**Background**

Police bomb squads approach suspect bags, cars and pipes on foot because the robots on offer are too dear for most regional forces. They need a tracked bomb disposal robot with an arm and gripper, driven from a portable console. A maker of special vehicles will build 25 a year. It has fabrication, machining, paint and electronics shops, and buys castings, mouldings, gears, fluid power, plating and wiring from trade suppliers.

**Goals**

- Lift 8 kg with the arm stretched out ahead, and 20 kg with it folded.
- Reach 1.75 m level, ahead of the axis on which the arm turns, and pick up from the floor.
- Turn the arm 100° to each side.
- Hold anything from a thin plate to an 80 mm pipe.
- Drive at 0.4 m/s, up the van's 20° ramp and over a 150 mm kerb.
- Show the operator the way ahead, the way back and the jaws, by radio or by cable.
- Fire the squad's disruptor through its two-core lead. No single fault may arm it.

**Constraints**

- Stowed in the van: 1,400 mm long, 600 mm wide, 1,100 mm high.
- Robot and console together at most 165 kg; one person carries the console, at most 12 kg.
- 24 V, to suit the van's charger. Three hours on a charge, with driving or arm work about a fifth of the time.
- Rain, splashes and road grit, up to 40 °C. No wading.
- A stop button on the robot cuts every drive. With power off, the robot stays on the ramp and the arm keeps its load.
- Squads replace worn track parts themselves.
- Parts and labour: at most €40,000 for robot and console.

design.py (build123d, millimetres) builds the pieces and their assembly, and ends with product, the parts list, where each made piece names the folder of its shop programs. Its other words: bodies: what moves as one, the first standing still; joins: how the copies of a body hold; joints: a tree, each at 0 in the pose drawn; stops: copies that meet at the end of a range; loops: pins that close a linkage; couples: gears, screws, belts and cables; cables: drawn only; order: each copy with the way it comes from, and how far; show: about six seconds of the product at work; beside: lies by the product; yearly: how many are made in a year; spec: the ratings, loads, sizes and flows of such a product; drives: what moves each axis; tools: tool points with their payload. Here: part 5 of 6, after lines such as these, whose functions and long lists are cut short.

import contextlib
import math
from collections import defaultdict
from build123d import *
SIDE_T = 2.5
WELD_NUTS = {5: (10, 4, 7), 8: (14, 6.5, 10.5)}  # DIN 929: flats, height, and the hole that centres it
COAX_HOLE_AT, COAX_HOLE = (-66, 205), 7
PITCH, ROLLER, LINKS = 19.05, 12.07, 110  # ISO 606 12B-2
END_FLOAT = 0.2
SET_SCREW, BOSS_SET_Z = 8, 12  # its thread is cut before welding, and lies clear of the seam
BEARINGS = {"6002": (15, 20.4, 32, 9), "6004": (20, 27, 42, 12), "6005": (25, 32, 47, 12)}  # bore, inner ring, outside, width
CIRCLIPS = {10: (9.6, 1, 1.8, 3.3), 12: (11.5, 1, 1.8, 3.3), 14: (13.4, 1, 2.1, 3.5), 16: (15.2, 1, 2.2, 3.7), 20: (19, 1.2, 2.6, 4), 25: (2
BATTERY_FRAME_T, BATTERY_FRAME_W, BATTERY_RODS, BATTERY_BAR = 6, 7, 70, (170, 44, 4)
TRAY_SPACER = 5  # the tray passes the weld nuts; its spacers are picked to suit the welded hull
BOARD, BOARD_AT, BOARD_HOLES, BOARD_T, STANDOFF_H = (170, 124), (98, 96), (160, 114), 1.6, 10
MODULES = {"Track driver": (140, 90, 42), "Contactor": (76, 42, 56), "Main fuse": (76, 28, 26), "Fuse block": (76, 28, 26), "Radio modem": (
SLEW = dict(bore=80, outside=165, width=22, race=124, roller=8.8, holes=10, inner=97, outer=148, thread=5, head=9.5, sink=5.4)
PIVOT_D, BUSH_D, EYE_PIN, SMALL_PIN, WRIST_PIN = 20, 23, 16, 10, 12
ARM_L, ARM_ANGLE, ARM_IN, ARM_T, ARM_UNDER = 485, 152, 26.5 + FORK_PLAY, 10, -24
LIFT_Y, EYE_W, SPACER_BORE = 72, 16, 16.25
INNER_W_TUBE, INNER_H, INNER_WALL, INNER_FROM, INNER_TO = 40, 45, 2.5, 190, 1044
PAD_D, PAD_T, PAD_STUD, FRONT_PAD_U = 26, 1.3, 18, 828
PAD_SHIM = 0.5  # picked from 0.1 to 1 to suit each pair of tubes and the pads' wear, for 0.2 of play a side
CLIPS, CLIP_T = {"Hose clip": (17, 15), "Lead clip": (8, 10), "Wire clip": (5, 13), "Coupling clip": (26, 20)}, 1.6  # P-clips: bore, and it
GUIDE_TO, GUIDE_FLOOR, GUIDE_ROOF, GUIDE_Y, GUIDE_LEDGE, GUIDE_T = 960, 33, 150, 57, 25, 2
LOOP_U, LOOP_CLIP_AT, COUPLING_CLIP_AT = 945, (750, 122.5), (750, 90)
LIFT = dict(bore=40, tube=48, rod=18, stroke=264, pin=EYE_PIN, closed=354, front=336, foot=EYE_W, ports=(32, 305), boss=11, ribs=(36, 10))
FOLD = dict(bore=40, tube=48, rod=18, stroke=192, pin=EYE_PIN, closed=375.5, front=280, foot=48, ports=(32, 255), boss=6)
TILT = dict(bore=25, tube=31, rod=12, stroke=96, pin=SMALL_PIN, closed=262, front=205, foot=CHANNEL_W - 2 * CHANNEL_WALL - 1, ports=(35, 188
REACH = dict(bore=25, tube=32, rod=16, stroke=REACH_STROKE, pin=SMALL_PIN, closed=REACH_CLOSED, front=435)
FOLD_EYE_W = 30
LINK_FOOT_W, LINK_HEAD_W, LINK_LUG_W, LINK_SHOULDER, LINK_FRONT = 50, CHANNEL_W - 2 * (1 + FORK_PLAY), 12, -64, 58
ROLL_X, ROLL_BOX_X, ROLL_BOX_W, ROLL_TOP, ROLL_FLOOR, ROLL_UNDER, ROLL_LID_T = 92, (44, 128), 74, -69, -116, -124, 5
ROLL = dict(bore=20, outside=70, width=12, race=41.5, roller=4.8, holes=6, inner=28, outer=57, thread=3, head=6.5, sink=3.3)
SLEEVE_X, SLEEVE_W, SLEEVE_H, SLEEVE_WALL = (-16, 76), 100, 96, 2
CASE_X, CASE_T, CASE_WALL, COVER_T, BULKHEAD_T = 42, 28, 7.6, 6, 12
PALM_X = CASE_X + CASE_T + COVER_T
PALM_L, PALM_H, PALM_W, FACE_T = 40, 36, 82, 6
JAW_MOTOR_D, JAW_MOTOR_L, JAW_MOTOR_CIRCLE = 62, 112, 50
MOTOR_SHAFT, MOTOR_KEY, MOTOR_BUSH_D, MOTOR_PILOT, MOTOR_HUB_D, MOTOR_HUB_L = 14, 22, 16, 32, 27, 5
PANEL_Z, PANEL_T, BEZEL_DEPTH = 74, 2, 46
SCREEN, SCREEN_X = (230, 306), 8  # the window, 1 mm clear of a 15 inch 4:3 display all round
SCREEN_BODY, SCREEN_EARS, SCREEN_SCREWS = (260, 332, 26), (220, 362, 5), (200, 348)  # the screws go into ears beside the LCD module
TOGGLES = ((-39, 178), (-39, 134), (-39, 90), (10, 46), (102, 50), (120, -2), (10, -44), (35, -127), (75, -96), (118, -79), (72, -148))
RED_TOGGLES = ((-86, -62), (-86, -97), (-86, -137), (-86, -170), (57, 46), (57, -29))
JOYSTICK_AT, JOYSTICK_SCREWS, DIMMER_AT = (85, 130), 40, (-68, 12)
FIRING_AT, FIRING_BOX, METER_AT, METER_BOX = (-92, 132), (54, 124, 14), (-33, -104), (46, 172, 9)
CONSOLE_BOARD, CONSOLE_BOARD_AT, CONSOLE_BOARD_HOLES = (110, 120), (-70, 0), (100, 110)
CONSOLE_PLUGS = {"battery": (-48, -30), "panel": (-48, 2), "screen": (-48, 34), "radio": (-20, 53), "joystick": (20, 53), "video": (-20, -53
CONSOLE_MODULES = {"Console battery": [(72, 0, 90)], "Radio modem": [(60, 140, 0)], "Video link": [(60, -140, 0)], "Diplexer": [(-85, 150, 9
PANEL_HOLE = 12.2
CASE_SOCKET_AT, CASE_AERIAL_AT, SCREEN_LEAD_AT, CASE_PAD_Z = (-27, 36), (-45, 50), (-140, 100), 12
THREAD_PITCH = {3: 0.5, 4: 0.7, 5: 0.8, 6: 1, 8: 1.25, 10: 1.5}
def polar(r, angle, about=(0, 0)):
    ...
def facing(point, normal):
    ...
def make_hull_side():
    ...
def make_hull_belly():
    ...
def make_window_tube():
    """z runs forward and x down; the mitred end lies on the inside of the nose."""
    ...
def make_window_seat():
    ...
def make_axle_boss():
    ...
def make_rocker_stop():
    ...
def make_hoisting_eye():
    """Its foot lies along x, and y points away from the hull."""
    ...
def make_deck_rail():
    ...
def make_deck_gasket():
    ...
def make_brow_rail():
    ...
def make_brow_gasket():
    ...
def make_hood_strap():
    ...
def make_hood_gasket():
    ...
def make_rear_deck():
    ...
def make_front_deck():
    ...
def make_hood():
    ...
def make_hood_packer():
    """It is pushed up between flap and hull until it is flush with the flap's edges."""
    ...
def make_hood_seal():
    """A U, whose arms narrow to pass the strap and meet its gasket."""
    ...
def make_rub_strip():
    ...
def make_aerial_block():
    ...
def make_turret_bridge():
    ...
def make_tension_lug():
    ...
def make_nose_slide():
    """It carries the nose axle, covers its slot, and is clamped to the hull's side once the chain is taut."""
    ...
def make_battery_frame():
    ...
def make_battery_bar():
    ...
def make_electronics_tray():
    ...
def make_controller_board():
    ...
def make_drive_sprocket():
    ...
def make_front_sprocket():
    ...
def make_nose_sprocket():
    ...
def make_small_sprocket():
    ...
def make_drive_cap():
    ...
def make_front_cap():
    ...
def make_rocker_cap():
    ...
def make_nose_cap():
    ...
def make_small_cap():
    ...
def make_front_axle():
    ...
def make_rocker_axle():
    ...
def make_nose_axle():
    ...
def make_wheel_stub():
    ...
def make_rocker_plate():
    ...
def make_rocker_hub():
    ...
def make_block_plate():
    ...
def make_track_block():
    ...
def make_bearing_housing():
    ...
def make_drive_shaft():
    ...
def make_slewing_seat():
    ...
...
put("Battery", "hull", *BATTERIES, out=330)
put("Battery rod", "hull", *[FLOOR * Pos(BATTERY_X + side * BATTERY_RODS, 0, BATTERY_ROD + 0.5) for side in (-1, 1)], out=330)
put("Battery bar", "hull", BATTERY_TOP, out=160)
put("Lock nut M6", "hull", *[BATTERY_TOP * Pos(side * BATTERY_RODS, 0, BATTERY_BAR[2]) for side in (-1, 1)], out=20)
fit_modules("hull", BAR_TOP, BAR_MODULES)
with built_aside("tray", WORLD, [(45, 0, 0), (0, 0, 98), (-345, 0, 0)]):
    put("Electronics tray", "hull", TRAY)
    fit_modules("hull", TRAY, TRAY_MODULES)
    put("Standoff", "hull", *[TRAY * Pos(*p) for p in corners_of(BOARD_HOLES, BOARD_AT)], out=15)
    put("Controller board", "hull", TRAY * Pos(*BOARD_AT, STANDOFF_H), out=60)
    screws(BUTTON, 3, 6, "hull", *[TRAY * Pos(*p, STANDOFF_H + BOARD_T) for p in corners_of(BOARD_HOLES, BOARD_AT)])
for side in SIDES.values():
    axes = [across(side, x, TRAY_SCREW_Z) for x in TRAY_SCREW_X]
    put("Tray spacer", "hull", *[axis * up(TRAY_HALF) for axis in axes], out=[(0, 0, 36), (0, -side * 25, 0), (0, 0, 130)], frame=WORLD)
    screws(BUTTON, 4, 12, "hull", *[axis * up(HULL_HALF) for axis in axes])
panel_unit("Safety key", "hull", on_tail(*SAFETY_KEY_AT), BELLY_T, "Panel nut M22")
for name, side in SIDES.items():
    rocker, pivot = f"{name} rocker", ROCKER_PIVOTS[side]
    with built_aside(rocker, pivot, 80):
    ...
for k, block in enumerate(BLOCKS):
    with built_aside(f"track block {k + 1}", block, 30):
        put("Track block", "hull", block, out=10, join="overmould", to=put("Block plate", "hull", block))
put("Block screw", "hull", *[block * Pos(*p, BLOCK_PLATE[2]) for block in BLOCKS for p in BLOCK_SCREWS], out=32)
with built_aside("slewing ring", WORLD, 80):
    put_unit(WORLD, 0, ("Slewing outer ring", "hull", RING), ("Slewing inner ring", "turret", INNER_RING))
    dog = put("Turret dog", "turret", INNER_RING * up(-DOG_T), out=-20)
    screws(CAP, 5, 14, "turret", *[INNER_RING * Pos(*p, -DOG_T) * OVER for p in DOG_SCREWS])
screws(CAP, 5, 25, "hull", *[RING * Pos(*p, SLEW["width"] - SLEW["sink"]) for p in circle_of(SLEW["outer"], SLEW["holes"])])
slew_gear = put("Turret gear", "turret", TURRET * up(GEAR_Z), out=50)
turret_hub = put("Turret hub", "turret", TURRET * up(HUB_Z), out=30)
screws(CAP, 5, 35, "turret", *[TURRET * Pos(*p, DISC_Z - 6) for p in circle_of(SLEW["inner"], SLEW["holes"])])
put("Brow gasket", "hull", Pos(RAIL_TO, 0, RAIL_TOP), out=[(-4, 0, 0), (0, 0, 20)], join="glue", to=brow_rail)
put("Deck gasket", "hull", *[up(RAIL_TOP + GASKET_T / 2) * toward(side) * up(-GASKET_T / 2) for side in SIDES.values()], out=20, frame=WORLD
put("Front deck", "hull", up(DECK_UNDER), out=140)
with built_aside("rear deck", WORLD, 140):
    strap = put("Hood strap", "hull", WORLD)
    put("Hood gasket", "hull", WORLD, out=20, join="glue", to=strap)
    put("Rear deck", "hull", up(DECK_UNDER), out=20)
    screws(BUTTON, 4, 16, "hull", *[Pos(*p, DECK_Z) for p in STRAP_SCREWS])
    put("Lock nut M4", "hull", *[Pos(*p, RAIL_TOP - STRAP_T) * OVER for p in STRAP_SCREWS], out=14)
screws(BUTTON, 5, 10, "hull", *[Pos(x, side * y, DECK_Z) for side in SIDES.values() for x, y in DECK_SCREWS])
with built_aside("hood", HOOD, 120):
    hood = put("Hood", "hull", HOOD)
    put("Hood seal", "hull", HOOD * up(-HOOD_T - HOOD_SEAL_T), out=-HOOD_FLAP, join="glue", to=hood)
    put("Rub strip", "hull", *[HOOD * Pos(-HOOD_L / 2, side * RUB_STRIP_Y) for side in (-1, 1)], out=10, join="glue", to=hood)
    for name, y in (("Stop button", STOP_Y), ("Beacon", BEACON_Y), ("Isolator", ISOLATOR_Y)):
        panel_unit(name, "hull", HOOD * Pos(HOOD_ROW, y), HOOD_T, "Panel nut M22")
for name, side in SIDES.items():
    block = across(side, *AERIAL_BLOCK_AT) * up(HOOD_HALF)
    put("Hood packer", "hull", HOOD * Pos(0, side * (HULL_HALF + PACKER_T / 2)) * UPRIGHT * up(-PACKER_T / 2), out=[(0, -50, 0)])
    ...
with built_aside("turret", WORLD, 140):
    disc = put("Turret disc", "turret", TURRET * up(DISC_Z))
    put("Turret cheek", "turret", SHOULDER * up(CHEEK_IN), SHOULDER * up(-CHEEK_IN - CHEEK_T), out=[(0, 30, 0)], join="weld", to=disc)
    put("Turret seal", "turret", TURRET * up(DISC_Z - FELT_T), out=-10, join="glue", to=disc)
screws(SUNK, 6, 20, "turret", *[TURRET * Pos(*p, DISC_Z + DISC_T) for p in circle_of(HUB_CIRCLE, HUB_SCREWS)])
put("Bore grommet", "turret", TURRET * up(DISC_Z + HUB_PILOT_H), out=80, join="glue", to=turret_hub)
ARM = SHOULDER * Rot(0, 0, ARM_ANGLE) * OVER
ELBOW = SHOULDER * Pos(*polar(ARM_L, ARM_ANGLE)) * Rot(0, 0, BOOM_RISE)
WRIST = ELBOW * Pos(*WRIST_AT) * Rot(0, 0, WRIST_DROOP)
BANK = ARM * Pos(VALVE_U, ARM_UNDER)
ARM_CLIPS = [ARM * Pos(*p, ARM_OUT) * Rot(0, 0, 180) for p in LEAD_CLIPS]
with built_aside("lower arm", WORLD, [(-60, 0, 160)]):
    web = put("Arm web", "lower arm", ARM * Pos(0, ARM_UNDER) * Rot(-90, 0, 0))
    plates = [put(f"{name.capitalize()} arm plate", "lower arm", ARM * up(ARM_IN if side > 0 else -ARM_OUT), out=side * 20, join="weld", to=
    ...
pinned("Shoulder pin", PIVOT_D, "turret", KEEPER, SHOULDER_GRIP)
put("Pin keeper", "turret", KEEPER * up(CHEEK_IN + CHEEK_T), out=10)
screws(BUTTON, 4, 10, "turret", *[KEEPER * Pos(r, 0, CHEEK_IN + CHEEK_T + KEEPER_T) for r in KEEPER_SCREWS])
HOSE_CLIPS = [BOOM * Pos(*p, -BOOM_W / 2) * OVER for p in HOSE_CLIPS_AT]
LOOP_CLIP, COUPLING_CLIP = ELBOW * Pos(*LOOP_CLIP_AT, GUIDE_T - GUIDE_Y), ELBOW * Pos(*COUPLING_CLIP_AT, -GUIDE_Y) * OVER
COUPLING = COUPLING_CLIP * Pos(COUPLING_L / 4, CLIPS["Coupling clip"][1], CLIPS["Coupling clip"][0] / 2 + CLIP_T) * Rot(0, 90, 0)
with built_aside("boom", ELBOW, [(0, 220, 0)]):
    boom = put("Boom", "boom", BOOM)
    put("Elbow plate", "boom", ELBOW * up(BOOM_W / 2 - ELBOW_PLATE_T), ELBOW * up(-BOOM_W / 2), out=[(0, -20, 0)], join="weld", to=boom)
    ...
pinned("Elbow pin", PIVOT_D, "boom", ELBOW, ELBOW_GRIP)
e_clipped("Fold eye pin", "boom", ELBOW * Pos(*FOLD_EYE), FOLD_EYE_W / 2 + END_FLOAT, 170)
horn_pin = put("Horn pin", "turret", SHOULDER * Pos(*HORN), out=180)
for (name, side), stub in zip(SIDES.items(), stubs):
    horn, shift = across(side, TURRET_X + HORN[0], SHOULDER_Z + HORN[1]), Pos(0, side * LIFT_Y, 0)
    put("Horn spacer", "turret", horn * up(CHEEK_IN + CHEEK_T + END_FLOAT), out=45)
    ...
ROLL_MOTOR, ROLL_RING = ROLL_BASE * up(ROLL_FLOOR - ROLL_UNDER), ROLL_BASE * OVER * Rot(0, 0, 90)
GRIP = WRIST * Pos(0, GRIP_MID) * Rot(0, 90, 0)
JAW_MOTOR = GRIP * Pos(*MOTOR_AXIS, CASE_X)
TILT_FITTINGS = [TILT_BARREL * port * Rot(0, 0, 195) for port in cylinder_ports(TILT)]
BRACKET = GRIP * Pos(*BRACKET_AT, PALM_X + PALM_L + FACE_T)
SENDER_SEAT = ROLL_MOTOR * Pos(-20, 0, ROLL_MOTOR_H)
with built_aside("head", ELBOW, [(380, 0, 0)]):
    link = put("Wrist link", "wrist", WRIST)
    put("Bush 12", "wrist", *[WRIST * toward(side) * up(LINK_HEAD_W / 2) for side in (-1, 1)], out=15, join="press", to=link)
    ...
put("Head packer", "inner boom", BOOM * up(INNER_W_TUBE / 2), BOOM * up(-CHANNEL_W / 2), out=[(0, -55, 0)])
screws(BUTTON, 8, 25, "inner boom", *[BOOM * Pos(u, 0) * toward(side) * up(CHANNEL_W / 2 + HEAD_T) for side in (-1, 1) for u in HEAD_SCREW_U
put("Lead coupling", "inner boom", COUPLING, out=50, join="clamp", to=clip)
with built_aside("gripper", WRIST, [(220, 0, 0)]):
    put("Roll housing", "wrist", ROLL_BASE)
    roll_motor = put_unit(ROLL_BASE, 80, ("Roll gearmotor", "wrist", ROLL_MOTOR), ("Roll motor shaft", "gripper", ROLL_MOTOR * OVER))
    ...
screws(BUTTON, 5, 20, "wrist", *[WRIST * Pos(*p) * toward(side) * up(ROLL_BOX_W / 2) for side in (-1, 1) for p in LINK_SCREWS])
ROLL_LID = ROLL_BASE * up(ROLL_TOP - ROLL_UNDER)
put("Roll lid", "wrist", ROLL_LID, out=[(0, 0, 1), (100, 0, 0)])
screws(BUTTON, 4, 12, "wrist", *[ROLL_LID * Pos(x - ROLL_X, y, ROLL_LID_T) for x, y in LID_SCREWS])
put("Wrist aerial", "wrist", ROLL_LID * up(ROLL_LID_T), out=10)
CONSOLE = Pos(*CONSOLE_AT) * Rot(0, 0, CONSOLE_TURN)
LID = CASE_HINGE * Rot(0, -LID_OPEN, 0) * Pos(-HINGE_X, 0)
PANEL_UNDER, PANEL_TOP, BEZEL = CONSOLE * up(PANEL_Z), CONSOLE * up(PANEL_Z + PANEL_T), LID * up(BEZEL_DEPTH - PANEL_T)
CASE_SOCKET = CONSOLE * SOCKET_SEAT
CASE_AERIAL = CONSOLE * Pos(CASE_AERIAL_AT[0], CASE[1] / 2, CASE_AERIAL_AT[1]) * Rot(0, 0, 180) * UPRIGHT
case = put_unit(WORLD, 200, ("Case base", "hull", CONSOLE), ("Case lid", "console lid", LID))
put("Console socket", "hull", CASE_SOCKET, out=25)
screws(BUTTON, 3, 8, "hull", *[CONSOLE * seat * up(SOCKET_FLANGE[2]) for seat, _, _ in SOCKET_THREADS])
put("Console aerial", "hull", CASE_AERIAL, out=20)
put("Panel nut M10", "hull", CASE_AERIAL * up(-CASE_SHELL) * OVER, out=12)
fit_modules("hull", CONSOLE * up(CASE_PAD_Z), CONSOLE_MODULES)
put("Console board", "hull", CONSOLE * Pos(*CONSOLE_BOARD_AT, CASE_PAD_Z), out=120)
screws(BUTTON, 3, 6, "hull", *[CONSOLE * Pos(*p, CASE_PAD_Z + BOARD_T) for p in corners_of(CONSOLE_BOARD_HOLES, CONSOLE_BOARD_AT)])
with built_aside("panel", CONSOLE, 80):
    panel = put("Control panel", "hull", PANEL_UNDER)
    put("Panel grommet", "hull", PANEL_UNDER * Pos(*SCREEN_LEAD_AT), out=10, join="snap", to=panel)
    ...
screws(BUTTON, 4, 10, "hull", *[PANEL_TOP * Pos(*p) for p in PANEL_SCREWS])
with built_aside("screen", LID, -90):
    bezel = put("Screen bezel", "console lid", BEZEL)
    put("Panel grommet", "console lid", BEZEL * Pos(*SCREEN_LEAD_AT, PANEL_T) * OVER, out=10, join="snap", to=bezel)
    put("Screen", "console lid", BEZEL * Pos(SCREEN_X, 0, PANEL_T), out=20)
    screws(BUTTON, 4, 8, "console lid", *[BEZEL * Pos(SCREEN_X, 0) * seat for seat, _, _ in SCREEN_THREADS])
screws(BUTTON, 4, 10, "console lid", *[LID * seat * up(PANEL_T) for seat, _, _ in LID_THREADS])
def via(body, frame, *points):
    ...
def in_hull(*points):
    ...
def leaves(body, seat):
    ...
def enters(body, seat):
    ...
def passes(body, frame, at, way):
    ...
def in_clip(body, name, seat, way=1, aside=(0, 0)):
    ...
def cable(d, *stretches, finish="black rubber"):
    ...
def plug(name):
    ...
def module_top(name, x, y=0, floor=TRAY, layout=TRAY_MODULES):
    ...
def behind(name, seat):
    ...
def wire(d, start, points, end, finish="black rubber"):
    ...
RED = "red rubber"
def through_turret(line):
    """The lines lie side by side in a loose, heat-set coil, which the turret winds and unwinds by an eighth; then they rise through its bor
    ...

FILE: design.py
ROUND_THE_HEEL = (
    [(-30, -25, 0), (-62, 31, -24), (-28, 100, -42), (54, 113, -42)],
    [(-28, -23, -13), (-47, 28, -30), (-15, 92, -45), (54, 108, -50)],
    [(-34, -28, -42), (-48, 27, -44), (-14, 97, -54), (56, 120, -49)],
)


def along_boom(k):
    """Round the heel, through the clips, and back round the loop, which only bends: it rolls forward by half the boom's stroke."""
    dn, dy = polar(4.3, -90 - 120 * k)
    stations = via("boom", ELBOW, *ROUND_THE_HEEL[k])
    for seat in HOSE_CLIPS:
        stations += in_clip("boom", "Hose clip", seat, aside=(-dn, dy))
    bore, reach = CLIPS["Hose clip"]
    low, high, y = GUIDE_FLOOR + GUIDE_T + bore / 2, LOOP_CLIP_AT[1] + reach, GUIDE_Y - GUIDE_T - CLIP_T - bore / 2
    for turn in range(-90, 91, 45):
        stations += passes("inner boom", ELBOW, (*polar((high - low) / 2 - dn, turn, (LOOP_U, (high + low) / 2)), -y - dy), (*polar(1, turn + 90), 0))
    return stations + in_clip("inner boom", "Hose clip", LOOP_CLIP, -1, (-dn, -dy))


BEHIND_THE_HEAD = ([(696, 138, -35), (673, 157, -15), (677, 183, 9), (705, 201, 21)], [(702, 144, -43), (673, 165, -21), (676, 193, 11), (715, 209, 34), (790, 204, 29)])
for k, (nipple, fitting, points) in enumerate(zip(BOOM_NIPPLES[1:3], TILT_FITTINGS, BEHIND_THE_HEAD)):
    ferrule = fitting * facing((SWEPT_REACH, 0, SWEPT_RISE), (1, 0, 0))
    cable(7, leaves("lower arm", BANK * nipple * up(NIPPLE_L)), along_boom(k), via("inner boom", ELBOW, *points), enters("tilt barrel", ferrule))
ROLL_LEAD = WRIST * Pos(*LINK_LEAD) * OVER
wire(4, plug("camera"), [(156, 112, 268)], plug("wrist") * Pos(0, 6))  # the camera's cores leave the wrist lead at its plug
cable(8, leaves("hull", plug("wrist")), in_hull((192, 58, 252), (234, 38, 232), (291, 50, 170)), through_turret("wrist"), via("turret", ARM, (24, -10, 16)), via("lower arm", ARM, (61, -17, 17), (101, -58, 51), (137, -50, 66)),
      *[in_clip("lower arm", "Lead clip", seat, -1) for seat in ARM_CLIPS], along_boom(2), via("inner boom", ELBOW, (705, 129, -49), (689, 107, -59), (697, 81, -68)), enters("inner boom", COUPLING * OVER * up(COUPLING_L / 2)))
cable(8, leaves("inner boom", COUPLING * up(COUPLING_L / 2)), via("inner boom", ELBOW, (900, 92, -70), (985, 142, -62), (1064, 158, -46)), via("wrist", WRIST, (18, -40, -62)), enters("wrist", ROLL_LEAD * up(LINK_FOOT_W / 2 + 3)), enters("wrist", ROLL_LEAD * up(16)))
SLIP_RING = ROLL_MOTOR * OVER * up(ROLL_SHAFT_L)
SENDER_OUT, SENDER_IN = (SENDER_SEAT * facing((SENDER[0] / 2, y, SENDER[2] / 2), (1, 0, 0)) for y in (0, 10))
cable(2, leaves("wrist", ROLL_LID * OVER), enters("wrist", SENDER_OUT))
cable(2, leaves("wrist", SENDER_IN), passes("wrist", ROLL_MOTOR, (4, 10, ROLL_MOTOR_H), (0.8, 0, -0.6)))
BELOW_PALM = [["gripper", point(GRIP, 0, SLEEVE_H / 2 - PALM_H + 3, ROLL_X), heading(GRIP, y=-1)]]
cable(3.5, leaves("gripper", SLIP_RING), BELOW_PALM, via("gripper", GRIP, (-18, 0, ROLL_X + 1)), [["gripper", point(GRIP, *LEAD_HOLE, z), heading(GRIP, z=-1)] for z in (PALM_X + 1, CASE_X - 1)], enters("gripper", JAW_MOTOR * Pos(-JAW_MOTOR_D / 2, 0, -20) * Rot(0, -90, 0)))
cable(2.5, leaves("gripper", SLIP_RING), BELOW_PALM, *[passes("gripper", GRIP, (*CAMERA_HOLE, PALM_X + PALM_L + z), (0, 0, 1)) for z in (-8, FACE_T + 2)],
      via("gripper", BRACKET, (20, 0, 24), (8, -2, 38)), enters("gripper", behind("Gripper camera", BRACKET * CAMERA_SEAT)))


def console_plug(name):
    return CONSOLE * Pos(*CONSOLE_BOARD_AT, CASE_PAD_Z + BOARD_T) * Pos(*CONSOLE_PLUGS[name])


def console_module(name, x, y=0):
    return module_top(name, x, y, floor=CONSOLE * up(CASE_PAD_Z), layout=CONSOLE_MODULES)


def console_wire(d, start, points, end, finish="black rubber"):
    cable(d, leaves("hull", start), via("hull", CONSOLE, *points), enters("hull", end), finish=finish)


def under_panel(x, y, depth=TOGGLE_DEPTH):
    return PANEL_UNDER * Pos(x, y, -depth) * OVER


def console_battery(y):
    return CONSOLE * Pos(CONSOLE_MODULES["Console battery"][0][0] - MODULES["Console battery"][1] / 2, y, CASE_PAD_Z + 18) * Rot(0, -90, 0)


MAIN_SWITCH, AERIAL_STUD = under_panel(*RED_TOGGLES[0]), CASE_AERIAL * up(-CASE_AERIAL_STUD) * OVER
console_wire(3, console_battery(-62), [(-60, -62, 33)], MAIN_SWITCH * Pos(8, 0), RED)
console_wire(3, MAIN_SWITCH * Pos(-8, 0), [(-106, -46, 36)], console_plug("battery"), RED)
console_wire(3, console_battery(-52), [(-50, -48, 40), (-102, -30, 40)], console_plug("battery") * Pos(0, 4))
console_wire(3, console_battery(-74), [(-14, -100, 28), (-22, -165, 34)], behind("Socket", CASE_SOCKET) * Pos(3, 0))
console_wire(3, console_plug("tether"), [(-46, -85, 34), (-32, -165, 34)], behind("Socket", CASE_SOCKET) * Pos(-3, 0))
console_wire(3, console_plug("radio"), [(-70, 80, 38), (10, 118, 47)], console_module("Radio modem", -25, -12))
console_wire(3, console_plug("video"), [(-66, -80, 42), (15, -112, 45)], console_module("Video link", -15, 12))
console_wire(3, console_plug("joystick"), [(-32, 78, 34), (5, 104, 28), (50, 107, 28)], under_panel(JOYSTICK_AT[0] - 12, JOYSTICK_AT[1] - 22, JOYSTICK_DEPTH))
console_wire(3, console_module("Radio modem", -30, 10), [(10, 150, 49), (-66, 150, 44)], console_module("Diplexer", -2))
console_wire(3, console_module("Video link", -34, 4), [(4, -112, 46), (-4, 0, 42), (-12, 100, 40), (-68, 130, 43)], console_module("Diplexer", -14))
console_wire(3, console_module("Diplexer", 14), [(-72, 178, 46)], AERIAL_STUD)
cable(5, leaves("hull", console_plug("screen")), via("hull", CONSOLE, (-120, 60, 36), (-136, 94, 48)), [["hull", point(PANEL_UNDER, *SCREEN_LEAD_AT), heading(CONSOLE, z=1)]],
      via("console lid", LID, (*SCREEN_LEAD_AT, 0)), [["console lid", point(BEZEL, *SCREEN_LEAD_AT), heading(BEZEL, z=1)]], enters("console lid", BEZEL * Pos(SCREEN_X - SCREEN_BODY[0] / 2, SCREEN_LEAD_AT[1], PANEL_T + 15) * Rot(0, -90, 0)))


def loom(name, controls):
    """It has a core for each contact, and goes from each control to the nearest that is left; controls: {place: depth under the panel}."""
    here, terminal, low = Vector(CONSOLE_BOARD_AT) + Vector(CONSOLE_PLUGS[name]), None, Vector(0, 0, PANEL_Z - TOGGLE_DEPTH - 5)
    while controls:
        spot = min(controls, key=lambda p: (Vector(p) - here).length)
        there, following = Vector(spot), under_panel(*spot, controls.pop(spot))
        step = (there - here).normalized() * 7
        if terminal:
            cable(2, leaves("hull", terminal), passes("hull", CONSOLE, here + low + step, step), passes("hull", CONSOLE, there + low - step, step), enters("hull", following))
        else:
            console_wire(4, console_plug(name), [], following)
        here, terminal = there, following


switches = sorted(TOGGLES + RED_TOGGLES[1:], key=lambda p: -p[1])
loom("switches A", dict.fromkeys(switches[:8], TOGGLE_DEPTH))
loom("switches B", {**dict.fromkeys(switches[8:], TOGGLE_DEPTH), METER_AT: -PANEL_T})
loom("panel", {DIMMER_AT: PANEL_UNITS["Dimmer"][2] - PANEL_T, FIRING_AT: -PANEL_T, METER_AT: -PANEL_T})

if __name__ == "__main__":
    assembly = Compound(children=[
        *[place * piece for piece in [make_hull_belly()] for place in places["Hull belly"]],  # Hull belly
        *[place * piece for piece in [make_window_tube()] for place in places["Window tube"]],  # Window tube
        *[place * piece for piece in [make_window_seat()] for place in places["Window seat"]],  # Window seat
        *[place * piece for piece in [make_battery_frame()] for place in places["Battery frame"]],  # Battery frame
        *[place * piece for piece in [make_hull_side()] for place in places["Hull side"]],  # Hull side
        *[place * piece for piece in [make_weld_nut(5)] for place in places["Weld nut M5"]],  # Weld nut M5
        *[place * piece for piece in [make_weld_nut(8)] for place in places["Weld nut M8"]],  # Weld nut M8
        *[place * piece for piece in [make_axle_boss()] for place in places["Axle boss"]],  # Axle boss
        *[place * piece for piece in [make_rocker_stop()] for place in places["Rocker stop"]],  # Rocker stop
        *[place * piece for piece in [make_turret_bridge()] for place in places["Turret bridge"]],  # Turret bridge
        *[place * piece for piece in [make_slewing_seat()] for place in places["Slewing seat"]],  # Slewing seat
        *[place * piece for piece in [make_brow_rail()] for place in places["Brow rail"]],  # Brow rail
        *[place * piece for piece in [make_tension_lug()] for place in places["Tension lug"]],  # Tension lug
        *[place * piece for piece in [make_deck_rail()] for place in places["Deck rail"]],  # Deck rail
        *[place * piece for piece in [make_hoisting_eye()] for place in places["Hoisting eye"]],  # Hoisting eye
        *[place * piece for piece in [make_panel_unit("Lamp")] for place in places["Lamp"]],  # Lamp
        *[place * piece for piece in [make_nut(42, *PANEL_NUTS[42][1:3])] for place in places["Panel nut M42"]],  # Panel nut M42
        *[place * piece for piece in [make_panel_unit("Nose camera")] for place in places["Nose camera"]],  # Nose camera
        *[place * piece for piece in [make_grommet(4, COAX_HOLE, SIDE_T)] for place in places["Coax grommet"]],  # Coax grommet
        *[place * piece for piece in [make_drain_plug()] for place in places["Drain plug"]],  # Drain plug
        *[place * piece for piece in [make_panel_unit("Firing socket")] for place in places["Firing socket"]],  # Firing socket
        *[place * piece for piece in [make_nut(16, *PANEL_NUTS[16][1:3])] for place in places["Panel nut M16"]],  # Panel nut M16
        *[place * piece for piece in [make_clip("Wire clip")] for place in places["Wire clip"]],  # Wire clip
        *[place * piece for piece in [make_screw(BUTTON, 3, 10)] for place in places["Button screw M3x10"]],  # Button screw M3x10
        *[place * piece for piece in [make_nut(3, 5.5, 4)] for place in places["Lock nut M3"]],  # Lock nut M3
        *[place * piece for piece in [make_panel_unit("Socket")] for place in places["Socket"]],  # Socket
        *[place * piece for piece in [make_panel_unit("Tail camera")] for place in places["Tail camera"]],  # Tail camera
        *[place * piece for piece in [make_nut(10, *PANEL_NUTS[10][1:3])] for place in places["Panel nut M10"]],  # Panel nut M10
        *[place * piece for piece in [make_panel_unit("Safety key")] for place in places["Safety key"]],  # Safety key
        *[place * piece for piece in [make_charge_socket()] for place in places["Charge socket"]],  # Charge socket
        *[place * piece for piece in [make_screw(BUTTON, 4, 10)] for place in places["Button screw M4x10"]],  # Button screw M4x10
        *[place * piece for piece in [make_turret_gearmotor()] for place in places["Turret gearmotor"]],  # Turret gearmotor
        *[place * piece for piece in [make_turret_motor_shaft()] for place in places["Turret motor shaft"]],  # Turret motor shaft
        *[place * piece for piece in [make_turret_pinion()] for place in places["Turret pinion"]],  # Turret pinion
        *[place * piece for piece in [make_circlip(14)] for place in places["Circlip 14"]],  # Circlip 14
        *[place * piece for piece in [make_screw(BUTTON, 6, 16)] for place in places["Button screw M6x16"]],  # Button screw M6x16
        *[place * piece for piece in [make_bearing_housing()] for place in places["Bearing housing"]],  # Bearing housing
        *[place * piece for piece in [make_inner_ring("6005")] for place in places["Bearing 6005 inner ring"]],  # Bearing 6005 inner ring
        *[place * piece for piece in [make_outer_ring("6005")] for place in places["Bearing 6005 outer ring"]],  # Bearing 6005 outer ring
        *[place * piece for piece in [make_drive_shaft()] for place in places["Drive shaft"]],  # Drive shaft
        *[place * piece for piece in [make_shaft_seal()] for place in places["Shaft seal"]],  # Shaft seal
        *[place * piece for piece in [make_circlip(25)] for place in places["Circlip 25"]],  # Circlip 25
        *[place * piece for piece in [make_key(8, 7, 50)] for place in places["Key 8x7x50"]],  # Key 8x7x50
        *[place * piece for piece in [make_track_gearmotor()] for place in places["Track gearmotor"]],  # Track gearmotor
        *[place * piece for piece in [make_track_worm_wheel()] for place in places["Track worm wheel"]],  # Track worm wheel
        *[place * piece for piece in [make_screw(BUTTON, 8, 35)] for place in places["Button screw M8x35"]],  # Button screw M8x35
        *[place * piece for piece in [make_front_axle()] for place in places["Front axle"]],  # Front axle
        *[place * piece for piece in [make_set_screw()] for place in places["Set screw"]],  # Set screw
        *[place * piece for piece in [make_rocker_axle()] for place in places["Rocker axle"]],  # Rocker axle
        *[place * piece for piece in [make_nose_axle()] for place in places["Nose axle"]],  # Nose axle
        *[place * piece for piece in [make_nose_slide()] for place in places["Nose slide"]],  # Nose slide
        *[place * piece for piece in [make_ring(8.4, 16, 1.6)] for place in places["Washer M8"]],  # Washer M8
        *[place * piece for piece in [make_screw(BUTTON, 8, 16)] for place in places["Button screw M8x16"]],  # Button screw M8x16
        *[place * piece for piece in [make_circlip(20)] for place in places["Circlip 20"]],  # Circlip 20
        *[place * piece for piece in [make_tension_bolt()] for place in places["Tension bolt"]],  # Tension bolt
        *[place * piece for piece in [make_nut(8, 13, 6.8)] for place in places["Nut M8"]],  # Nut M8
        *[place * piece for piece in [make_power_pack()] for place in places["Power pack"]],  # Power pack
        *[place * piece for piece in [make_hose_fitting([1])] for place in places["Hose elbow"]],  # Hose elbow
        *[place * piece for piece in [make_battery()] for place in places["Battery"]],  # Battery
        *[place * piece for piece in [make_battery_rod()] for place in places["Battery rod"]],  # Battery rod
        *[place * piece for piece in [make_battery_bar()] for place in places["Battery bar"]],  # Battery bar
        *[place * piece for piece in [make_nut(6, 10, 7)] for place in places["Lock nut M6"]],  # Lock nut M6
        *[place * piece for piece in [make_module("Main fuse")] for place in places["Main fuse"]],  # Main fuse
        *[place * piece for piece in [make_screw(BUTTON, 4, 8)] for place in places["Button screw M4x8"]],  # Button screw M4x8
        *[place * piece for piece in [make_electronics_tray()] for place in places["Electronics tray"]],  # Electronics tray
        *[place * piece for piece in [make_module("Track driver", fins=9)] for place in places["Track driver"]],  # Track driver
        *[place * piece for piece in [make_module("Contactor", studs=2)] for place in places["Contactor"]],  # Contactor
        *[place * piece for piece in [make_module("Fuse block")] for place in places["Fuse block"]],  # Fuse block
        *[place * piece for piece in [make_module("Radio modem")] for place in places["Radio modem"]],  # Radio modem
        *[place * piece for piece in [make_module("Video link")] for place in places["Video link"]],  # Video link
        *[place * piece for piece in [make_standoff()] for place in places["Standoff"]],  # Standoff
        *[place * piece for piece in [make_controller_board()] for place in places["Controller board"]],  # Controller board
        *[place * piece for piece in [make_screw(BUTTON, 3, 6)] for place in places["Button screw M3x6"]],  # Button screw M3x6
        *[place * piece for piece in [make_ring(4.3, 10, TRAY_SPACER)] for place in places["Tray spacer"]],  # Tray spacer
        *[place * piece for piece in [make_screw(BUTTON, 4, 12)] for place in places["Button screw M4x12"]],  # Button screw M4x12
        *[place * piece for piece in [make_rocker_plate()] for place in places["Rocker plate"]],  # Rocker plate
        *[place * piece for piece in [make_rocker_hub()] for place in places["Rocker hub"]],  # Rocker hub
        *[place * piece for piece in [make_wheel_stub()] for place in places["Wheel stub"]],  # Wheel stub
        *[place * piece for piece in [make_bush(PIVOT_D, BUSH_D, ARM_T, 30, 1.5)] for place in places["Bush 20"]],  # Bush 20
        *[place * piece for piece in [make_rocker_cap()] for place in places["Rocker cap"]],  # Rocker cap
        *[place * piece for piece in [make_screw(BUTTON, 8, 20)] for place in places["Button screw M8x20"]],  # Button screw M8x20
        *[place * piece for piece in [make_small_sprocket()] for place in places["Small sprocket"]],  # Small sprocket
        *[place * piece for piece in [make_inner_ring("6002")] for place in places["Bearing 6002 inner ring"]],  # Bearing 6002 inner ring
        *[place * piece for piece in [make_outer_ring("6002")] for place in places["Bearing 6002 outer ring"]],  # Bearing 6002 outer ring
        *[place * piece for piece in [make_small_cap()] for place in places["Small cap"]],  # Small cap
        *[place * piece for piece in [make_front_sprocket()] for place in places["Front sprocket"]],  # Front sprocket
        *[place * piece for piece in [make_inner_ring("6004")] for place in places["Bearing 6004 inner ring"]],  # Bearing 6004 inner ring
        *[place * piece for piece in [make_outer_ring("6004")] for place in places["Bearing 6004 outer ring"]],  # Bearing 6004 outer ring
        *[place * piece for piece in [make_front_cap()] for place in places["Front cap"]],  # Front cap
        *[place * piece for piece in [make_nose_sprocket()] for place in places["Nose sprocket"]],  # Nose sprocket
        *[place * piece for piece in [make_nose_cap()] for place in places["Nose cap"]],  # Nose cap
        *[place * piece for piece in [make_key(8, 7, 32)] for place in places["Key 8x7x32"]],  # Key 8x7x32
        *[place * piece for piece in [make_drive_sprocket()] for place in places["Drive sprocket"]],  # Drive sprocket
        *[place * piece for piece in [make_drive_cap()] for place in places["Drive cap"]],  # Drive cap
        *[place * piece for piece in [make_screw(CAP, 10, 20)] for place in places["Cap screw M10x20"]],  # Cap screw M10x20
        *[place * piece for piece in [make_track_chain()] for place in places["Track chain"]],  # Track chain
        *[place * piece for piece in [make_block_plate()] for place in places["Block plate"]],  # Block plate
        *[place * piece for piece in [make_track_block()] for place in places["Track block"]],  # Track block
        *[place * piece for piece in [make_screw(BUTTON, 5, 8)] for place in places["Block screw"]],  # Block screw
        *[place * piece for piece in [make_roller_outer_ring(SLEW)] for place in places["Slewing outer ring"]],  # Slewing outer ring
        *[place * piece for piece in [make_roller_inner_ring(SLEW)] for place in places["Slewing inner ring"]],  # Slewing inner ring
        *[place * piece for piece in [make_turret_dog()] for place in places["Turret dog"]],  # Turret dog
        *[place * piece for piece in [make_screw(CAP, 5, 14)] for place in places["Cap screw M5x14"]],  # Cap screw M5x14
        *[place * piece for piece in [make_screw(CAP, 5, 25)] for place in places["Cap screw M5x25"]],  # Cap screw M5x25
        *[place * piece for piece in [make_turret_gear()] for place in places["Turret gear"]],  # Turret gear
        *[place * piece for piece in [make_bore_grommet()] for place in places["Bore grommet"]],  # Bore grommet
        *[place * piece for piece in [make_turret_hub()] for place in places["Turret hub"]],  # Turret hub
        *[place * piece for piece in [make_screw(CAP, 5, 35)] for place in places["Cap screw M5x35"]],  # Cap screw M5x35
        *[place * piece for piece in [make_brow_gasket()] for place in places["Brow gasket"]],  # Brow gasket
        *[place * piece for piece in [make_deck_gasket()] for place in places["Deck gasket"]],  # Deck gasket
        *[place * piece for piece in [make_front_deck()] for place in places["Front deck"]],  # Front deck
        *[place * piece for piece in [make_hood_strap()] for place in places["Hood strap"]],  # Hood strap
        *[place * piece for piece in [make_hood_gasket()] for place in places["Hood gasket"]],  # Hood gasket
        *[place * piece for piece in [make_rear_deck()] for place in places["Rear deck"]],  # Rear deck
        *[place * piece for piece in [make_screw(BUTTON, 4, 16)] for place in places["Button screw M4x16"]],  # Button screw M4x16
        *[place * piece for piece in [make_nut(4, 7, 5)] for place in places["Lock nut M4"]],  # Lock nut M4
        *[place * piece for piece in [make_screw(BUTTON, 5, 10)] for place in places["Button screw M5x10"]],  # Button screw M5x10
        *[place * piece for piece in [make_hood()] for place in places["Hood"]],  # Hood
        *[place * piece for piece in [make_hood_seal()] for place in places["Hood seal"]],  # Hood seal
        *[place * piece for piece in [make_rub_strip()] for place in places["Rub strip"]],  # Rub strip
        *[place * piece for piece in [make_panel_unit("Stop button")] for place in places["Stop button"]],  # Stop button
        *[place * piece for piece in [make_nut(22, *PANEL_NUTS[22][1:3])] for place in places["Panel nut M22"]],  # Panel nut M22
        *[place * piece for piece in [make_panel_unit("Beacon")] for place in places["Beacon"]],  # Beacon
        *[place * piece for piece in [make_panel_unit("Isolator")] for place in places["Isolator"]],  # Isolator
        *[place * piece for piece in [make_hood_packer()] for place in places["Hood packer"]],  # Hood packer
        *[place * piece for piece in [make_aerial_block()] for place in places["Aerial block"]],  # Aerial block
        *[place * piece for piece in [make_panel_unit("Aerial")] for place in places["Aerial"]],  # Aerial
        *[place * piece for piece in [make_turret_disc()] for place in places["Turret disc"]],  # Turret disc
        *[place * piece for piece in [make_turret_cheek()] for place in places["Turret cheek"]],  # Turret cheek
        *[place * piece for piece in [make_turret_seal()] for place in places["Turret seal"]],  # Turret seal
        *[place * piece for piece in [make_screw(SUNK, 6, 20)] for place in places["Countersunk screw M6x20"]],  # Countersunk screw M6x20
        *[place * piece for piece in [make_arm_web()] for place in places["Arm web"]],  # Arm web
        *[place * piece for piece in [make_right_arm_plate()] for place in places["Right arm plate"]],  # Right arm plate
        *[place * piece for piece in [make_left_arm_plate()] for place in places["Left arm plate"]],  # Left arm plate
        *[place * piece for piece in [make_lift_stub()] for place in places["Lift stub"]],  # Lift stub
        *[place * piece for piece in [make_screw(BUTTON, 5, 16)] for place in places["Button screw M5x16"]],  # Button screw M5x16
        *[place * piece for piece in [make_arm_tie()] for place in places["Arm tie"]],  # Arm tie
        *[place * piece for piece in [make_screw(BUTTON, 4, 20)] for place in places["Button screw M4x20"]],  # Button screw M4x20
        *[place * piece for piece in [make_clip("Lead clip")] for place in places["Lead clip"]],  # Lead clip
        *[place * piece for piece in [make_screw(BUTTON, 3, 8)] for place in places["Button screw M3x8"]],  # Button screw M3x8
        *[place * piece for piece in [make_valve_manifold()] for place in places["Valve manifold"]],  # Valve manifold
        *[place * piece for piece in [make_relief_valve()] for place in places["Relief valve"]],  # Relief valve
        *[place * piece for piece in [make_flow_valve()] for place in places["Flow valve"]],  # Flow valve
        *[place * piece for piece in [make_terminal_box()] for place in places["Terminal box"]],  # Terminal box
        *[place * piece for piece in [make_valve()] for place in places["Valve"]],  # Valve
        *[place * piece for piece in [make_valve_coil()] for place in places["Valve coil"]],  # Valve coil
        *[place * piece for piece in [make_valve_guard()] for place in places["Valve guard"]],  # Valve guard
        *[place * piece for piece in [make_barrel(FOLD)] for place in places["Elbow barrel"]],  # Elbow barrel
        *[place * piece for piece in [make_piston_rod(FOLD, FOLD_EYE_W)] for place in places["Elbow rod"]],  # Elbow rod
        *[place * piece for piece in [make_fold_foot_pin()] for place in places["Fold foot pin"]],  # Fold foot pin
        *[place * piece for piece in [make_e_clip()] for place in places["E-clip"]],  # E-clip
        *[place * piece for piece in [make_shoulder_pin()] for place in places["Shoulder pin"]],  # Shoulder pin
        *[place * piece for piece in [make_pin_keeper()] for place in places["Pin keeper"]],  # Pin keeper
        *[place * piece for piece in [make_boom()] for place in places["Boom"]],  # Boom
        *[place * piece for piece in [make_elbow_plate()] for place in places["Elbow plate"]],  # Elbow plate
        *[place * piece for piece in [make_ring(PAD_STUD + 0.2, 25, PAD_SHIM)] for place in places["Pad shim"]],  # Pad shim
        *[place * piece for piece in [make_slide_pad()] for place in places["Slide pad"]],  # Slide pad
        *[place * piece for piece in [make_inner_boom()] for place in places["Inner boom"]],  # Inner boom
        *[place * piece for piece in [make_reach_barrel()] for place in places["Reach barrel"]],  # Reach barrel
        *[place * piece for piece in [make_piston_rod(REACH, INNER_W_TUBE - 2 * INNER_WALL - 2)] for place in places["Reach rod"]],  # Reach rod
        *[place * piece for piece in [make_dowel()] for place in places["Dowel"]],  # Dowel
        *[place * piece for piece in [make_heel_pin()] for place in places["Heel pin"]],  # Heel pin
        *[place * piece for piece in [make_circlip(10)] for place in places["Circlip 10"]],  # Circlip 10
        *[place * piece for piece in [make_tip_plug()] for place in places["Tip plug"]],  # Tip plug
        *[place * piece for piece in [make_clip("Hose clip")] for place in places["Hose clip"]],  # Hose clip
        *[place * piece for piece in [make_screw(BUTTON, 3, 5)] for place in places["Button screw M3x5"]],  # Button screw M3x5
        *[place * piece for piece in [make_elbow_pin()] for place in places["Elbow pin"]],  # Elbow pin
        *[place * piece for piece in [make_fold_eye_pin()] for place in places["Fold eye pin"]],  # Fold eye pin
        *[place * piece for piece in [make_horn_pin()] for place in places["Horn pin"]],  # Horn pin
        *[place * piece for piece in [make_horn_spacer()] for place in places["Horn spacer"]],  # Horn spacer
        *[place * piece for piece in [make_barrel(LIFT)] for place in places["Lift barrel"]],  # Lift barrel
        *[place * piece for piece in [make_piston_rod(LIFT, EYE_W)] for place in places["Lift rod"]],  # Lift rod
        *[place * piece for piece in [make_circlip(16)] for place in places["Circlip 16"]],  # Circlip 16
        *[place * piece for piece in [make_hose_fitting([-1, 1])] for place in places["Hose tee"]],  # Hose tee
        *[place * piece for piece in [make_wrist_link()] for place in places["Wrist link"]],  # Wrist link
        *[place * piece for piece in [make_bush(WRIST_PIN, JAW_BUSH_D, COVER_T, 20, 1)] for place in places["Bush 12"]],  # Bush 12
        *[place * piece for piece in [make_barrel(TILT)] for place in places["Wrist barrel"]],  # Wrist barrel
        *[place * piece for piece in [make_piston_rod(TILT, CLEVIS_W, LINK_LUG_W + 2 * END_FLOAT)] for place in places["Wrist rod"]],  # Wrist rod
        *[place * piece for piece in [make_clevis_pin()] for place in places["Clevis pin"]],  # Clevis pin
        *[place * piece for piece in [make_wrist_channel()] for place in places["Wrist channel"]],  # Wrist channel
        *[place * piece for piece in [make_head_plate()] for place in places["Head plate"]],  # Head plate
        *[place * piece for piece in [make_hose_guide()] for place in places["Hose guide"]],  # Hose guide
        *[place * piece for piece in [make_wrist_pin()] for place in places["Wrist pin"]],  # Wrist pin
        *[place * piece for piece in [make_circlip(12)] for place in places["Circlip 12"]],  # Circlip 12
        *[place * piece for piece in [make_channel_pin()] for place in places["Channel pin"]],  # Channel pin
        *[place * piece for piece in [make_wrist_elbow()] for place in places["Wrist elbow"]],  # Wrist elbow
        *[place * piece for piece in [make_clip("Coupling clip")] for place in places["Coupling clip"]],  # Coupling clip
        *[place * piece for piece in [make_head_packer()] for place in places["Head packer"]],  # Head packer
        *[place * piece for piece in [make_screw(BUTTON, 8, 25)] for place in places["Button screw M8x25"]],  # Button screw M8x25
        *[place * piece for piece in [make_lead_coupling()] for place in places["Lead coupling"]],  # Lead coupling
        *[place * piece for piece in [make_roll_housing()] for place in places["Roll housing"]],  # Roll housing
        *[place * piece for piece in [make_roll_gearmotor()] for place in places["Roll gearmotor"]],  # Roll gearmotor
        *[place * piece for piece in [make_roll_motor_shaft()] for place in places["Roll motor shaft"]],  # Roll motor shaft
        *[place * piece for piece in [make_screw(CAP, 4, 10)] for place in places["Cap screw M4x10"]],  # Cap screw M4x10
        *[place * piece for piece in [make_roller_outer_ring(ROLL)] for place in places["Roll outer ring"]],  # Roll outer ring
        *[place * piece for piece in [make_roller_inner_ring(ROLL)] for place in places["Roll inner ring"]],  # Roll inner ring
        *[place * piece for piece in [make_screw(CAP, 3, 16)] for place in places["Cap screw M3x16"]],  # Cap screw M3x16
        *[place * piece for piece in [make_roll_spindle()] for place in places["Roll spindle"]],  # Roll spindle
        *[place * piece for piece in [make_palm()] for place in places["Palm"]],  # Palm
        *[place * piece for piece in [make_screw(CAP, 3, 30)] for place in places["Cap screw M3x30"]],  # Cap screw M3x30
        *[place * piece for piece in [make_gear_case()] for place in places["Gear case"]],  # Gear case
        *[place * piece for piece in [make_jaw_gearmotor()] for place in places["Jaw gearmotor"]],  # Jaw gearmotor
        *[place * piece for piece in [make_jaw_motor_shaft()] for place in places["Jaw motor shaft"]],  # Jaw motor shaft
        *[place * piece for piece in [make_jaw_motor_cap()] for place in places["Jaw motor cap"]],  # Jaw motor cap
        *[place * piece for piece in [make_screw(CAP, 5, 30)] for place in places["Cap screw M5x30"]],  # Cap screw M5x30
        *[place * piece for piece in [make_motor_gear()] for place in places["Motor gear"]],  # Motor gear
        *[place * piece for piece in [make_idler_gear()] for place in places["Idler gear"]],  # Idler gear
        *[place * piece for piece in [make_jaw_shaft()] for place in places["Jaw shaft"]],  # Jaw shaft
        *[place * piece for piece in [make_gear_cover()] for place in places["Gear cover"]],  # Gear cover
        *[place * piece for piece in [make_bush(MOTOR_SHAFT + 0.06, MOTOR_BUSH_D, COVER_T - 1, 22, 1)] for place in places["Bush 14"]],  # Bush 14
        *[place * piece for piece in [make_ring(4.5, 6.5, CASE_T + COVER_T)] for place in places["Lead sleeve"]],  # Lead sleeve
        *[place * piece for piece in [make_screw(SUNK, 4, 16)] for place in places["Countersunk screw M4x16"]],  # Countersunk screw M4x16
        *[place * piece for piece in [make_key(4, 4, JAW_KEY)] for place in places["Key 4x4x32"]],  # Key 4x4x32
        *[place * piece for piece in [make_jaw()] for place in places["Jaw"]],  # Jaw
        *[place * piece for piece in [make_tip_pad()] for place in places["Tip pad"]],  # Tip pad
        *[place * piece for piece in [make_jaw_pad()] for place in places["Jaw pad"]],  # Jaw pad
        *[place * piece for piece in [make_screw(CAP, 6, 50)] for place in places["Cap screw M6x50"]],  # Cap screw M6x50
        *[place * piece for piece in [make_motor_bulkhead()] for place in places["Motor bulkhead"]],  # Motor bulkhead
        *[place * piece for piece in [make_gripper_sleeve()] for place in places["Gripper sleeve"]],  # Gripper sleeve
        *[place * piece for piece in [make_face_plate()] for place in places["Face plate"]],  # Face plate
        *[place * piece for piece in [make_grommet(3, COAX_HOLE, FACE_T)] for place in places["Camera grommet"]],  # Camera grommet

        *[place * piece for piece in [make_screw(BUTTON, 6, 20)] for place in places["Button screw M6x20"]],  # Button screw M6x20
        *[place * piece for piece in [make_camera_bracket()] for place in places["Camera bracket"]],  # Camera bracket
        *[place * piece for piece in [make_panel_unit("Gripper camera")] for place in places["Gripper camera"]],  # Gripper camera
        *[place * piece for piece in [make_nut(6, 10, 3)] for place in places["Thin nut M6"]],  # Thin nut M6
        *[place * piece for piece in [make_video_sender()] for place in places["Video sender"]],  # Video sender
        *[place * piece for piece in [make_screw(BUTTON, 5, 20)] for place in places["Button screw M5x20"]],  # Button screw M5x20
        *[place * piece for piece in [make_roll_lid()] for place in places["Roll lid"]],  # Roll lid
        *[place * piece for piece in [make_panel_unit("Wrist aerial")] for place in places["Wrist aerial"]],  # Wrist aerial
        *[place * piece for piece in [make_case_base()] for place in places["Case base"]],  # Case base
        *[place * piece for piece in [make_case_lid()] for place in places["Case lid"]],  # Case lid
        *[place * piece for piece in [make_console_socket()] for place in places["Console socket"]],  # Console socket
        *[place * piece for piece in [make_console_aerial()] for place in places["Console aerial"]],  # Console aerial
        *[place * piece for piece in [make_module("Console battery")] for place in places["Console battery"]],  # Console battery
        *[place * piece for piece in [make_module("Diplexer")] for place in places["Diplexer"]],  # Diplexer
        *[place * piece for piece in [make_console_board()] for place in places["Console board"]],  # Console board
        *[place * piece for piece in [make_control_panel()] for place in places["Control panel"]],  # Control panel
        *[place * piece for piece in [make_grommet(8, PANEL_HOLE, PANEL_T)] for place in places["Panel grommet"]],  # Panel grommet
        *[place * piece for piece in [make_toggle(6)] for place in places["Toggle switch"]],  # Toggle switch
        *[place * piece for piece in [make_toggle(10)] for place in places["Red toggle switch"]],  # Red toggle switch
        *[place * piece for piece in [make_nut(12, *PANEL_NUTS[12][1:3])] for place in places["Panel nut M12"]],  # Panel nut M12
        *[place * piece for piece in [make_joystick()] for place in places["Joystick"]],  # Joystick
        *[place * piece for piece in [make_panel_unit("Dimmer")] for place in places["Dimmer"]],  # Dimmer
        *[place * piece for piece in [make_panel_box(FIRING_BOX, None, [(-18, 26), (28, 18)])] for place in places["Firing module"]],  # Firing module
        *[place * piece for piece in [make_panel_box(METER_BOX, (26, 56), [(-16, 14), (-56, 18)])] for place in places["Meter"]],  # Meter
        *[place * piece for piece in [make_screen_bezel()] for place in places["Screen bezel"]],  # Screen bezel
        *[place * piece for piece in [make_screen()] for place in places["Screen"]],  # Screen
    ])


# ---------------------------------------------------------------- the product

WHITE, BLACK, ZINC = "#eeece2 paint", "black paint", "zinc steel"
MILD, C45, SHEET_ALU, ALU, SECTION_ALU, ACETAL = "mild steel S235", "steel C45", "aluminium 5052-H32", "aluminium 6061-T6", "aluminium 6063-T6", "acetal (POM)"
MADE = [
    (MILD, WHITE, "Hull side, Hull belly, Deck rail, Brow rail, Turret bridge, Slewing seat, Tension lug, Battery frame, Axle boss, Rocker stop, Window tube, Window seat, Hoisting eye"),
    (MILD, ZINC, "Battery bar, Turret dog"),
    (MILD, WHITE, "Pin keeper"),
    (MILD, "blackened steel", "Block plate"),
    (SHEET_ALU, WHITE, "Rear deck, Front deck, Hood, Valve guard, Hose guide"),
    (SHEET_ALU, "aluminium", "Electronics tray, Hood strap, Hood packer, Head packer"),
    (SHEET_ALU, BLACK, "Control panel, Screen bezel, Camera bracket"),
    (ALU, WHITE, "Drive cap, Front cap, Rocker cap, Nose cap, Small cap, Turret disc, Turret cheek, Right arm plate, Left arm plate, Arm web, Elbow plate, Head plate"),
    (ALU, WHITE, "Boom, Nose slide"),
    (ALU, WHITE, "Rocker plate, Rocker hub, Wheel stub, Wrist link, Roll housing, Roll lid, Palm, Face plate, Gear cover, Motor bulkhead"),
    (ALU, "aluminium", "Bearing housing, Turret hub, Horn spacer, Tip plug, Gear case, Arm tie"),
    (ALU, BLACK, "Aerial block, Jaw"),
    (SECTION_ALU, WHITE, "Inner boom, Wrist channel, Gripper sleeve"),
    ("aluminium 7075-T6", "aluminium", "Drive sprocket, Front sprocket, Front axle"),
    (C45, ZINC, "Rocker axle, Nose axle, Drive shaft, Lift stub"),
    (C45, ZINC, "Shoulder pin, Elbow pin, Heel pin, Channel pin, Clevis pin, Fold foot pin, Fold eye pin"),
    ("alloy steel 42CrMo4", ZINC, "Horn pin"),
    (C45, "blackened steel", "Wrist pin, Turret gear, Turret pinion, Roll spindle"),
    ("alloy steel 42CrMo4", "blackened steel", "Idler gear, Jaw shaft, Motor gear"),
    (ACETAL, "#e8e8e4 plastic", "Nose sprocket, Small sprocket"),
    (ACETAL, "black plastic", "Slide pad"),
    ("rubber NR", "black rubber", "Track block, Jaw pad, Tip pad"),
    ("rubber EPDM", "black rubber", "Deck gasket, Brow gasket, Hood gasket, Rub strip, Bore grommet"),
    ("foam", "black rubber", "Hood seal"),
    ("felt", "grey felt", "Turret seal"),
    ("FR4", "green plastic", "Controller board, Console board"),
]


def thread(seat, d, depth, pitch=None, male=False):
    return {"male": male, "d": d, "pitch": pitch or THREAD_PITCH[d], "from": point(seat), "to": point(seat, z=-depth)}


def bought(name, material, finish, grams, holes=(), ports=(), **more):
    threads = [thread(*hole) for hole in holes] + [thread(port, PORT, PORT_DEPTH, 1) for port in ports]
    return {"bought": name, "material": material, "finish": finish, "grams": grams, **({"threads": threads} if threads else {}), **more}


def with_stud(name, material, finish, grams, d, pitch, length, seat=WORLD):
    return bought(name, material, finish, grams, threads=[thread(seat, d, length, pitch, True)])


def panel_piece(piece, *words):
    return {piece: with_stud(*words, *PANEL_UNITS[piece][:3])}


def cylinder_pieces(piece, size, barrel, ram, ports, extra=""):
    name = f"hydraulic cylinder {size['bore']}/{size['rod']} x {size['stroke']}, light alloy, for {size['pin']} mm pins, 100 bar{extra}"
    return {f"{piece} barrel": bought(name, "aluminium", "#c9ccd2 aluminium", barrel, ports=ports), f"{piece} rod": bought(name, "steel, hard chromed", "chrome", ram)}


TRACK_MOTOR = "worm gear motor 24 V 350 W, 50:1, 65 rpm, 35 N m, hollow shaft 25, with spring brake 24 V 12 W"
TURRET_MOTOR = "worm gear motor 24 V 60 W, 240:1, 12.5 rpm, 22 N m, shaft 14 with key, with absolute multi-turn encoder, SSI, 5 V"
ROLL_GEARMOTOR = "worm gear motor 24 V 20 W, 400:1, 8 rpm, 8 N m, hollow shaft 10 with key, with twelve-way slip ring, 2 A a way, one way coaxial"
JAW_GEARMOTOR = "planetary gear motor 24 V 30 W, 62 mm, 720:1, 4 rpm, 40 N m at 1.75 A, shaft 14 with key, with holding brake 24 V 6 W on its own leads"
VALVE_BANK = "valve bank, four compact 4/3 solenoid valves NG6, coils 24 V 27 W, a counterbalance valve in each work line, four port reliefs to tank, pressure-compensated proportional inlet flow valve 0.02 to 3 l/min with bypass, one terminal box"
SLEW_RING, ROLL_BEARING = "bolted crossed roller bearing 80 x 165 x 22, static 50.9 kN", "bolted crossed roller bearing 20 x 70 x 12, static 8.35 kN"
CARRYING_CASE = "carrying case 446 x 324 x 168, bosses with brass inserts, friction hinges 6 N m"
TOGGLE = "sealed toggle switch M12, sprung to the middle, 10 A"
pieces = {name: {"folder": name.lower().replace(" ", "_"), "material": material, "finish": finish} for material, finish, names in MADE for name in names.split(", ")}
pieces |= {name: {"bought": kind, "finish": "blackened steel" if name.startswith("Cap") else ZINC} for name, kind in screw_kinds.items()}
pieces["Battery frame"]["threads"] = [thread(Pos(side * BATTERY_RODS, 0, BATTERY_FRAME_T), 6, BATTERY_FRAME_T) for side in (-1, 1)]
pieces |= {f"Bearing {size} {ring} ring": {"bought": f"BEARING {size}"} for size in BEARINGS for ring in ("inner", "outer")}
pieces |= {f"Circlip {d}": bought(f"shaft circlip DIN 471 {d} x {t}, groove {floor} x {t + 0.1:.1f}", "spring steel", "blackened spring steel", round(0.06 * d * t, 1), flexible=True) for d, (floor, t, _, _) in CIRCLIPS.items()}
pieces |= {f"Panel nut M{d}": bought(f"thin panel nut M{d}x{pitch}, hexagon {flats}, {high} thick, brass", "brass", "nickel", grams, [(up(high), d, high, pitch)]) for d, (pitch, flats, high, grams) in PANEL_NUTS.items()}
pieces |= {f"Weld nut M{d}": bought(f"weld nut DIN 929 M{d}, unplated", "mild steel", WHITE, round(0.11 * d * d, 1), [(up(high), d, high)]) for d, (_, high, _) in WELD_NUTS.items()}
pieces |= {f"Key {w}x{h}x{length}": bought(f"parallel key DIN6885 A {w} x {h} x {length}, steel C45", "steel", "steel", round(w * h * length * 0.0075, 1)) for w, h, length in ((8, 7, 50), (8, 7, 32), (4, 4, JAW_KEY))}
pieces |= {
    "Tension bolt": {"bought": f"ISO4017 M8x{TENSION_BOLT}"},
    "Nut M8": {"bought": "ISO4032 M8"},
    "Lock nut M6": {"bought": "ISO7040 M6"},
    "Lock nut M4": {"bought": "ISO10511 M4"},
    "Lock nut M3": {"bought": "ISO10511 M3"},
    "Thin nut M6": {"bought": "ISO4035 M6"},
    "Washer M8": {"bought": "ISO7089 M8"},
    "Set screw": {"bought": f"ISO4026 M6x{SET_SCREW}"},
    "Battery rod": {"bought": f"ROD M6x{BATTERY_ROD}"},
    "Dowel": {"bought": f"ISO2338 {SMALL_PIN}x{INNER_W_TUBE}"},
    "E-clip": {"bought": "DIN6799 12"},
    "Block screw": {"bought": "ISO7380 M5x8", "finish": "blackened steel"},
    "Pad shim": bought(f"shim ring DIN 988 {PAD_STUD} x 25 x {PAD_SHIM}, stainless", "stainless steel", "stainless steel", 0.9),
    "Tray spacer": bought(f"spacer bush 4.3 x 10 x {TRAY_SPACER}, aluminium", "aluminium", "aluminium", 0.9),
    "Standoff": bought("brass board spacer M3 x 10 with stud", "brass", "brass", 2.2, threads=[thread(WORLD, 3, 6, male=True), thread(up(STANDOFF_H), 3, 6)]),
    "Bush 20": bought("flanged composite bush 20 x 23 x 11.5, flange 30", "steel", "grey steel", 12),
    "Bush 12": bought("flanged composite bush 12 x 14 x 7, flange 20", "steel", "grey steel", 3.4),
    "Bush 14": bought("flanged polymer plain bush 14 x 16 x 6, flange 22", "pa6-gf30", "dark grey plastic", 0.7),
    "Coax grommet": bought("push-in grommet, bore 4, for a 7 hole in 2.5 mm, epdm", "rubber", "black rubber", 0.4),
    "Camera grommet": bought("push-in grommet, bore 3, for a 7 hole in 6 mm, epdm", "rubber", "black rubber", 0.5),
    "Drain plug": bought("push-in duckbill drain for a 16 hole in 2 mm, epdm", "rubber", "black rubber", 1.7),
    "Panel grommet": bought("push-in grommet, bore 8, for a 12 hole in 2 mm, epdm", "rubber", "black rubber", 0.7),
    "Lead sleeve": bought("silicone sleeving 4.5 x 6.5", "silicone", "black rubber", 0.7),
    "Shaft seal": bought("rotary shaft seal 30 x 47 x 7, type A, nbr", "rubber", "black rubber", 16),
    "Slewing outer ring": bought(SLEW_RING, "bearing steel", "ground steel", 1479),
    "Slewing inner ring": bought(SLEW_RING, "bearing steel", "ground steel", 1121, inner_ring_threads(SLEW)),
    "Roll outer ring": bought(ROLL_BEARING, "bearing steel", "ground steel", 205),
    "Roll inner ring": bought(ROLL_BEARING, "bearing steel", "ground steel", 85, inner_ring_threads(ROLL)),
    "Track chain": bought(f"roller chain 12B-2, duplex, {LINKS} pitches, saddle with two threads on each outer link", "steel", "blackened steel", 6500, SADDLE_THREADS),
    "Track gearmotor": bought(TRACK_MOTOR, "aluminium", "grey paint", 5200, GEARBOX_THREADS),
    "Track worm wheel": bought(TRACK_MOTOR, "bronze", "bronze", 900),
    "Turret gearmotor": bought(TURRET_MOTOR, "aluminium", "grey paint", 1750, SLEW_MOTOR_THREADS),
    "Turret motor shaft": bought(TURRET_MOTOR, "steel", "steel", 170),
    "Roll gearmotor": bought(ROLL_GEARMOTOR, "aluminium", "grey paint", 440, ROLL_MOTOR_THREADS),
    "Roll motor shaft": bought(ROLL_GEARMOTOR, "steel", "steel", 55),
    "Jaw gearmotor": bought(JAW_GEARMOTOR, "steel", BLACK, 1050, JAW_MOTOR_THREADS),
    "Jaw motor shaft": bought(JAW_GEARMOTOR, "steel", "steel", 80),
    "Jaw motor cap": bought(JAW_GEARMOTOR, "aluminium", WHITE, 50),
    **cylinder_pieces("Lift", LIFT, 700, 700, cylinder_ports(LIFT)),
    **cylinder_pieces("Elbow", FOLD, 680, 800, cylinder_ports(FOLD)),
    **cylinder_pieces("Wrist", TILT, 240, 270, cylinder_ports(TILT)),
    **cylinder_pieces("Reach", REACH, 600, 740, REACH_PORTS, ", with a reed contact in its foot"),
    "Hose elbow": with_stud("swivel elbow M10x1 for hose DN4, 100 bar", "brass", "brass", 38, PORT, 1, PORT_DEPTH - 1),
    "Hose tee": with_stud("swivel tee M10x1 for hose DN4, 100 bar", "brass", "brass", 48, PORT, 1, PORT_DEPTH - 1),
    "Wrist elbow": with_stud("swept swivel elbow M10x1 with ferrule for hose DN4, 100 bar", "steel", ZINC, 36, PORT, 1, PORT_DEPTH - 1),
    **{name: bought(f"P-clip {bore} mm, band 12 wide, rubber-lined steel, M3", "steel", ZINC, round(0.4 * bore + 1)) for name, (bore, _) in CLIPS.items()},
    "Power pack": bought("hydraulic power pack 24 V 500 W, 0.4 to 3 l/min by its speed, 1 l tank, with relief valve at 90 bar and thermal cut-out", "aluminium", "grey paint", 6200, PACK_THREADS, PACK_PORTS),
    "Valve manifold": bought(VALVE_BANK, "aluminium", "#a8925a aluminium", 800, MANIFOLD_THREADS),
    "Terminal box": bought(VALVE_BANK, "aluminium", "aluminium", 140, TERMINAL_THREADS),
    "Valve": bought(VALVE_BANK, "steel", ZINC, 800),
    "Valve coil": bought(VALVE_BANK, "copper", "#26282a plastic", 250),
    "Relief valve": bought(VALVE_BANK, "steel", "#a8925a steel", 70),
    "Flow valve": bought(VALVE_BANK, "steel", "#26282a plastic", 300),
    "Battery": bought("sealed lead-acid battery 12 V 35 Ah, U1", "lead", "#303236 plastic", 10500),
    "Track driver": bought("brushed motor driver 24 V, 4 x 40 A, with a current limit for each channel and 80 A in all, serial input", "aluminium", "blue aluminium", 560),
    "Contactor": bought("DC contactor 24 V 100 A, coil 24 V 7 W", "pa6", "black plastic", 330),
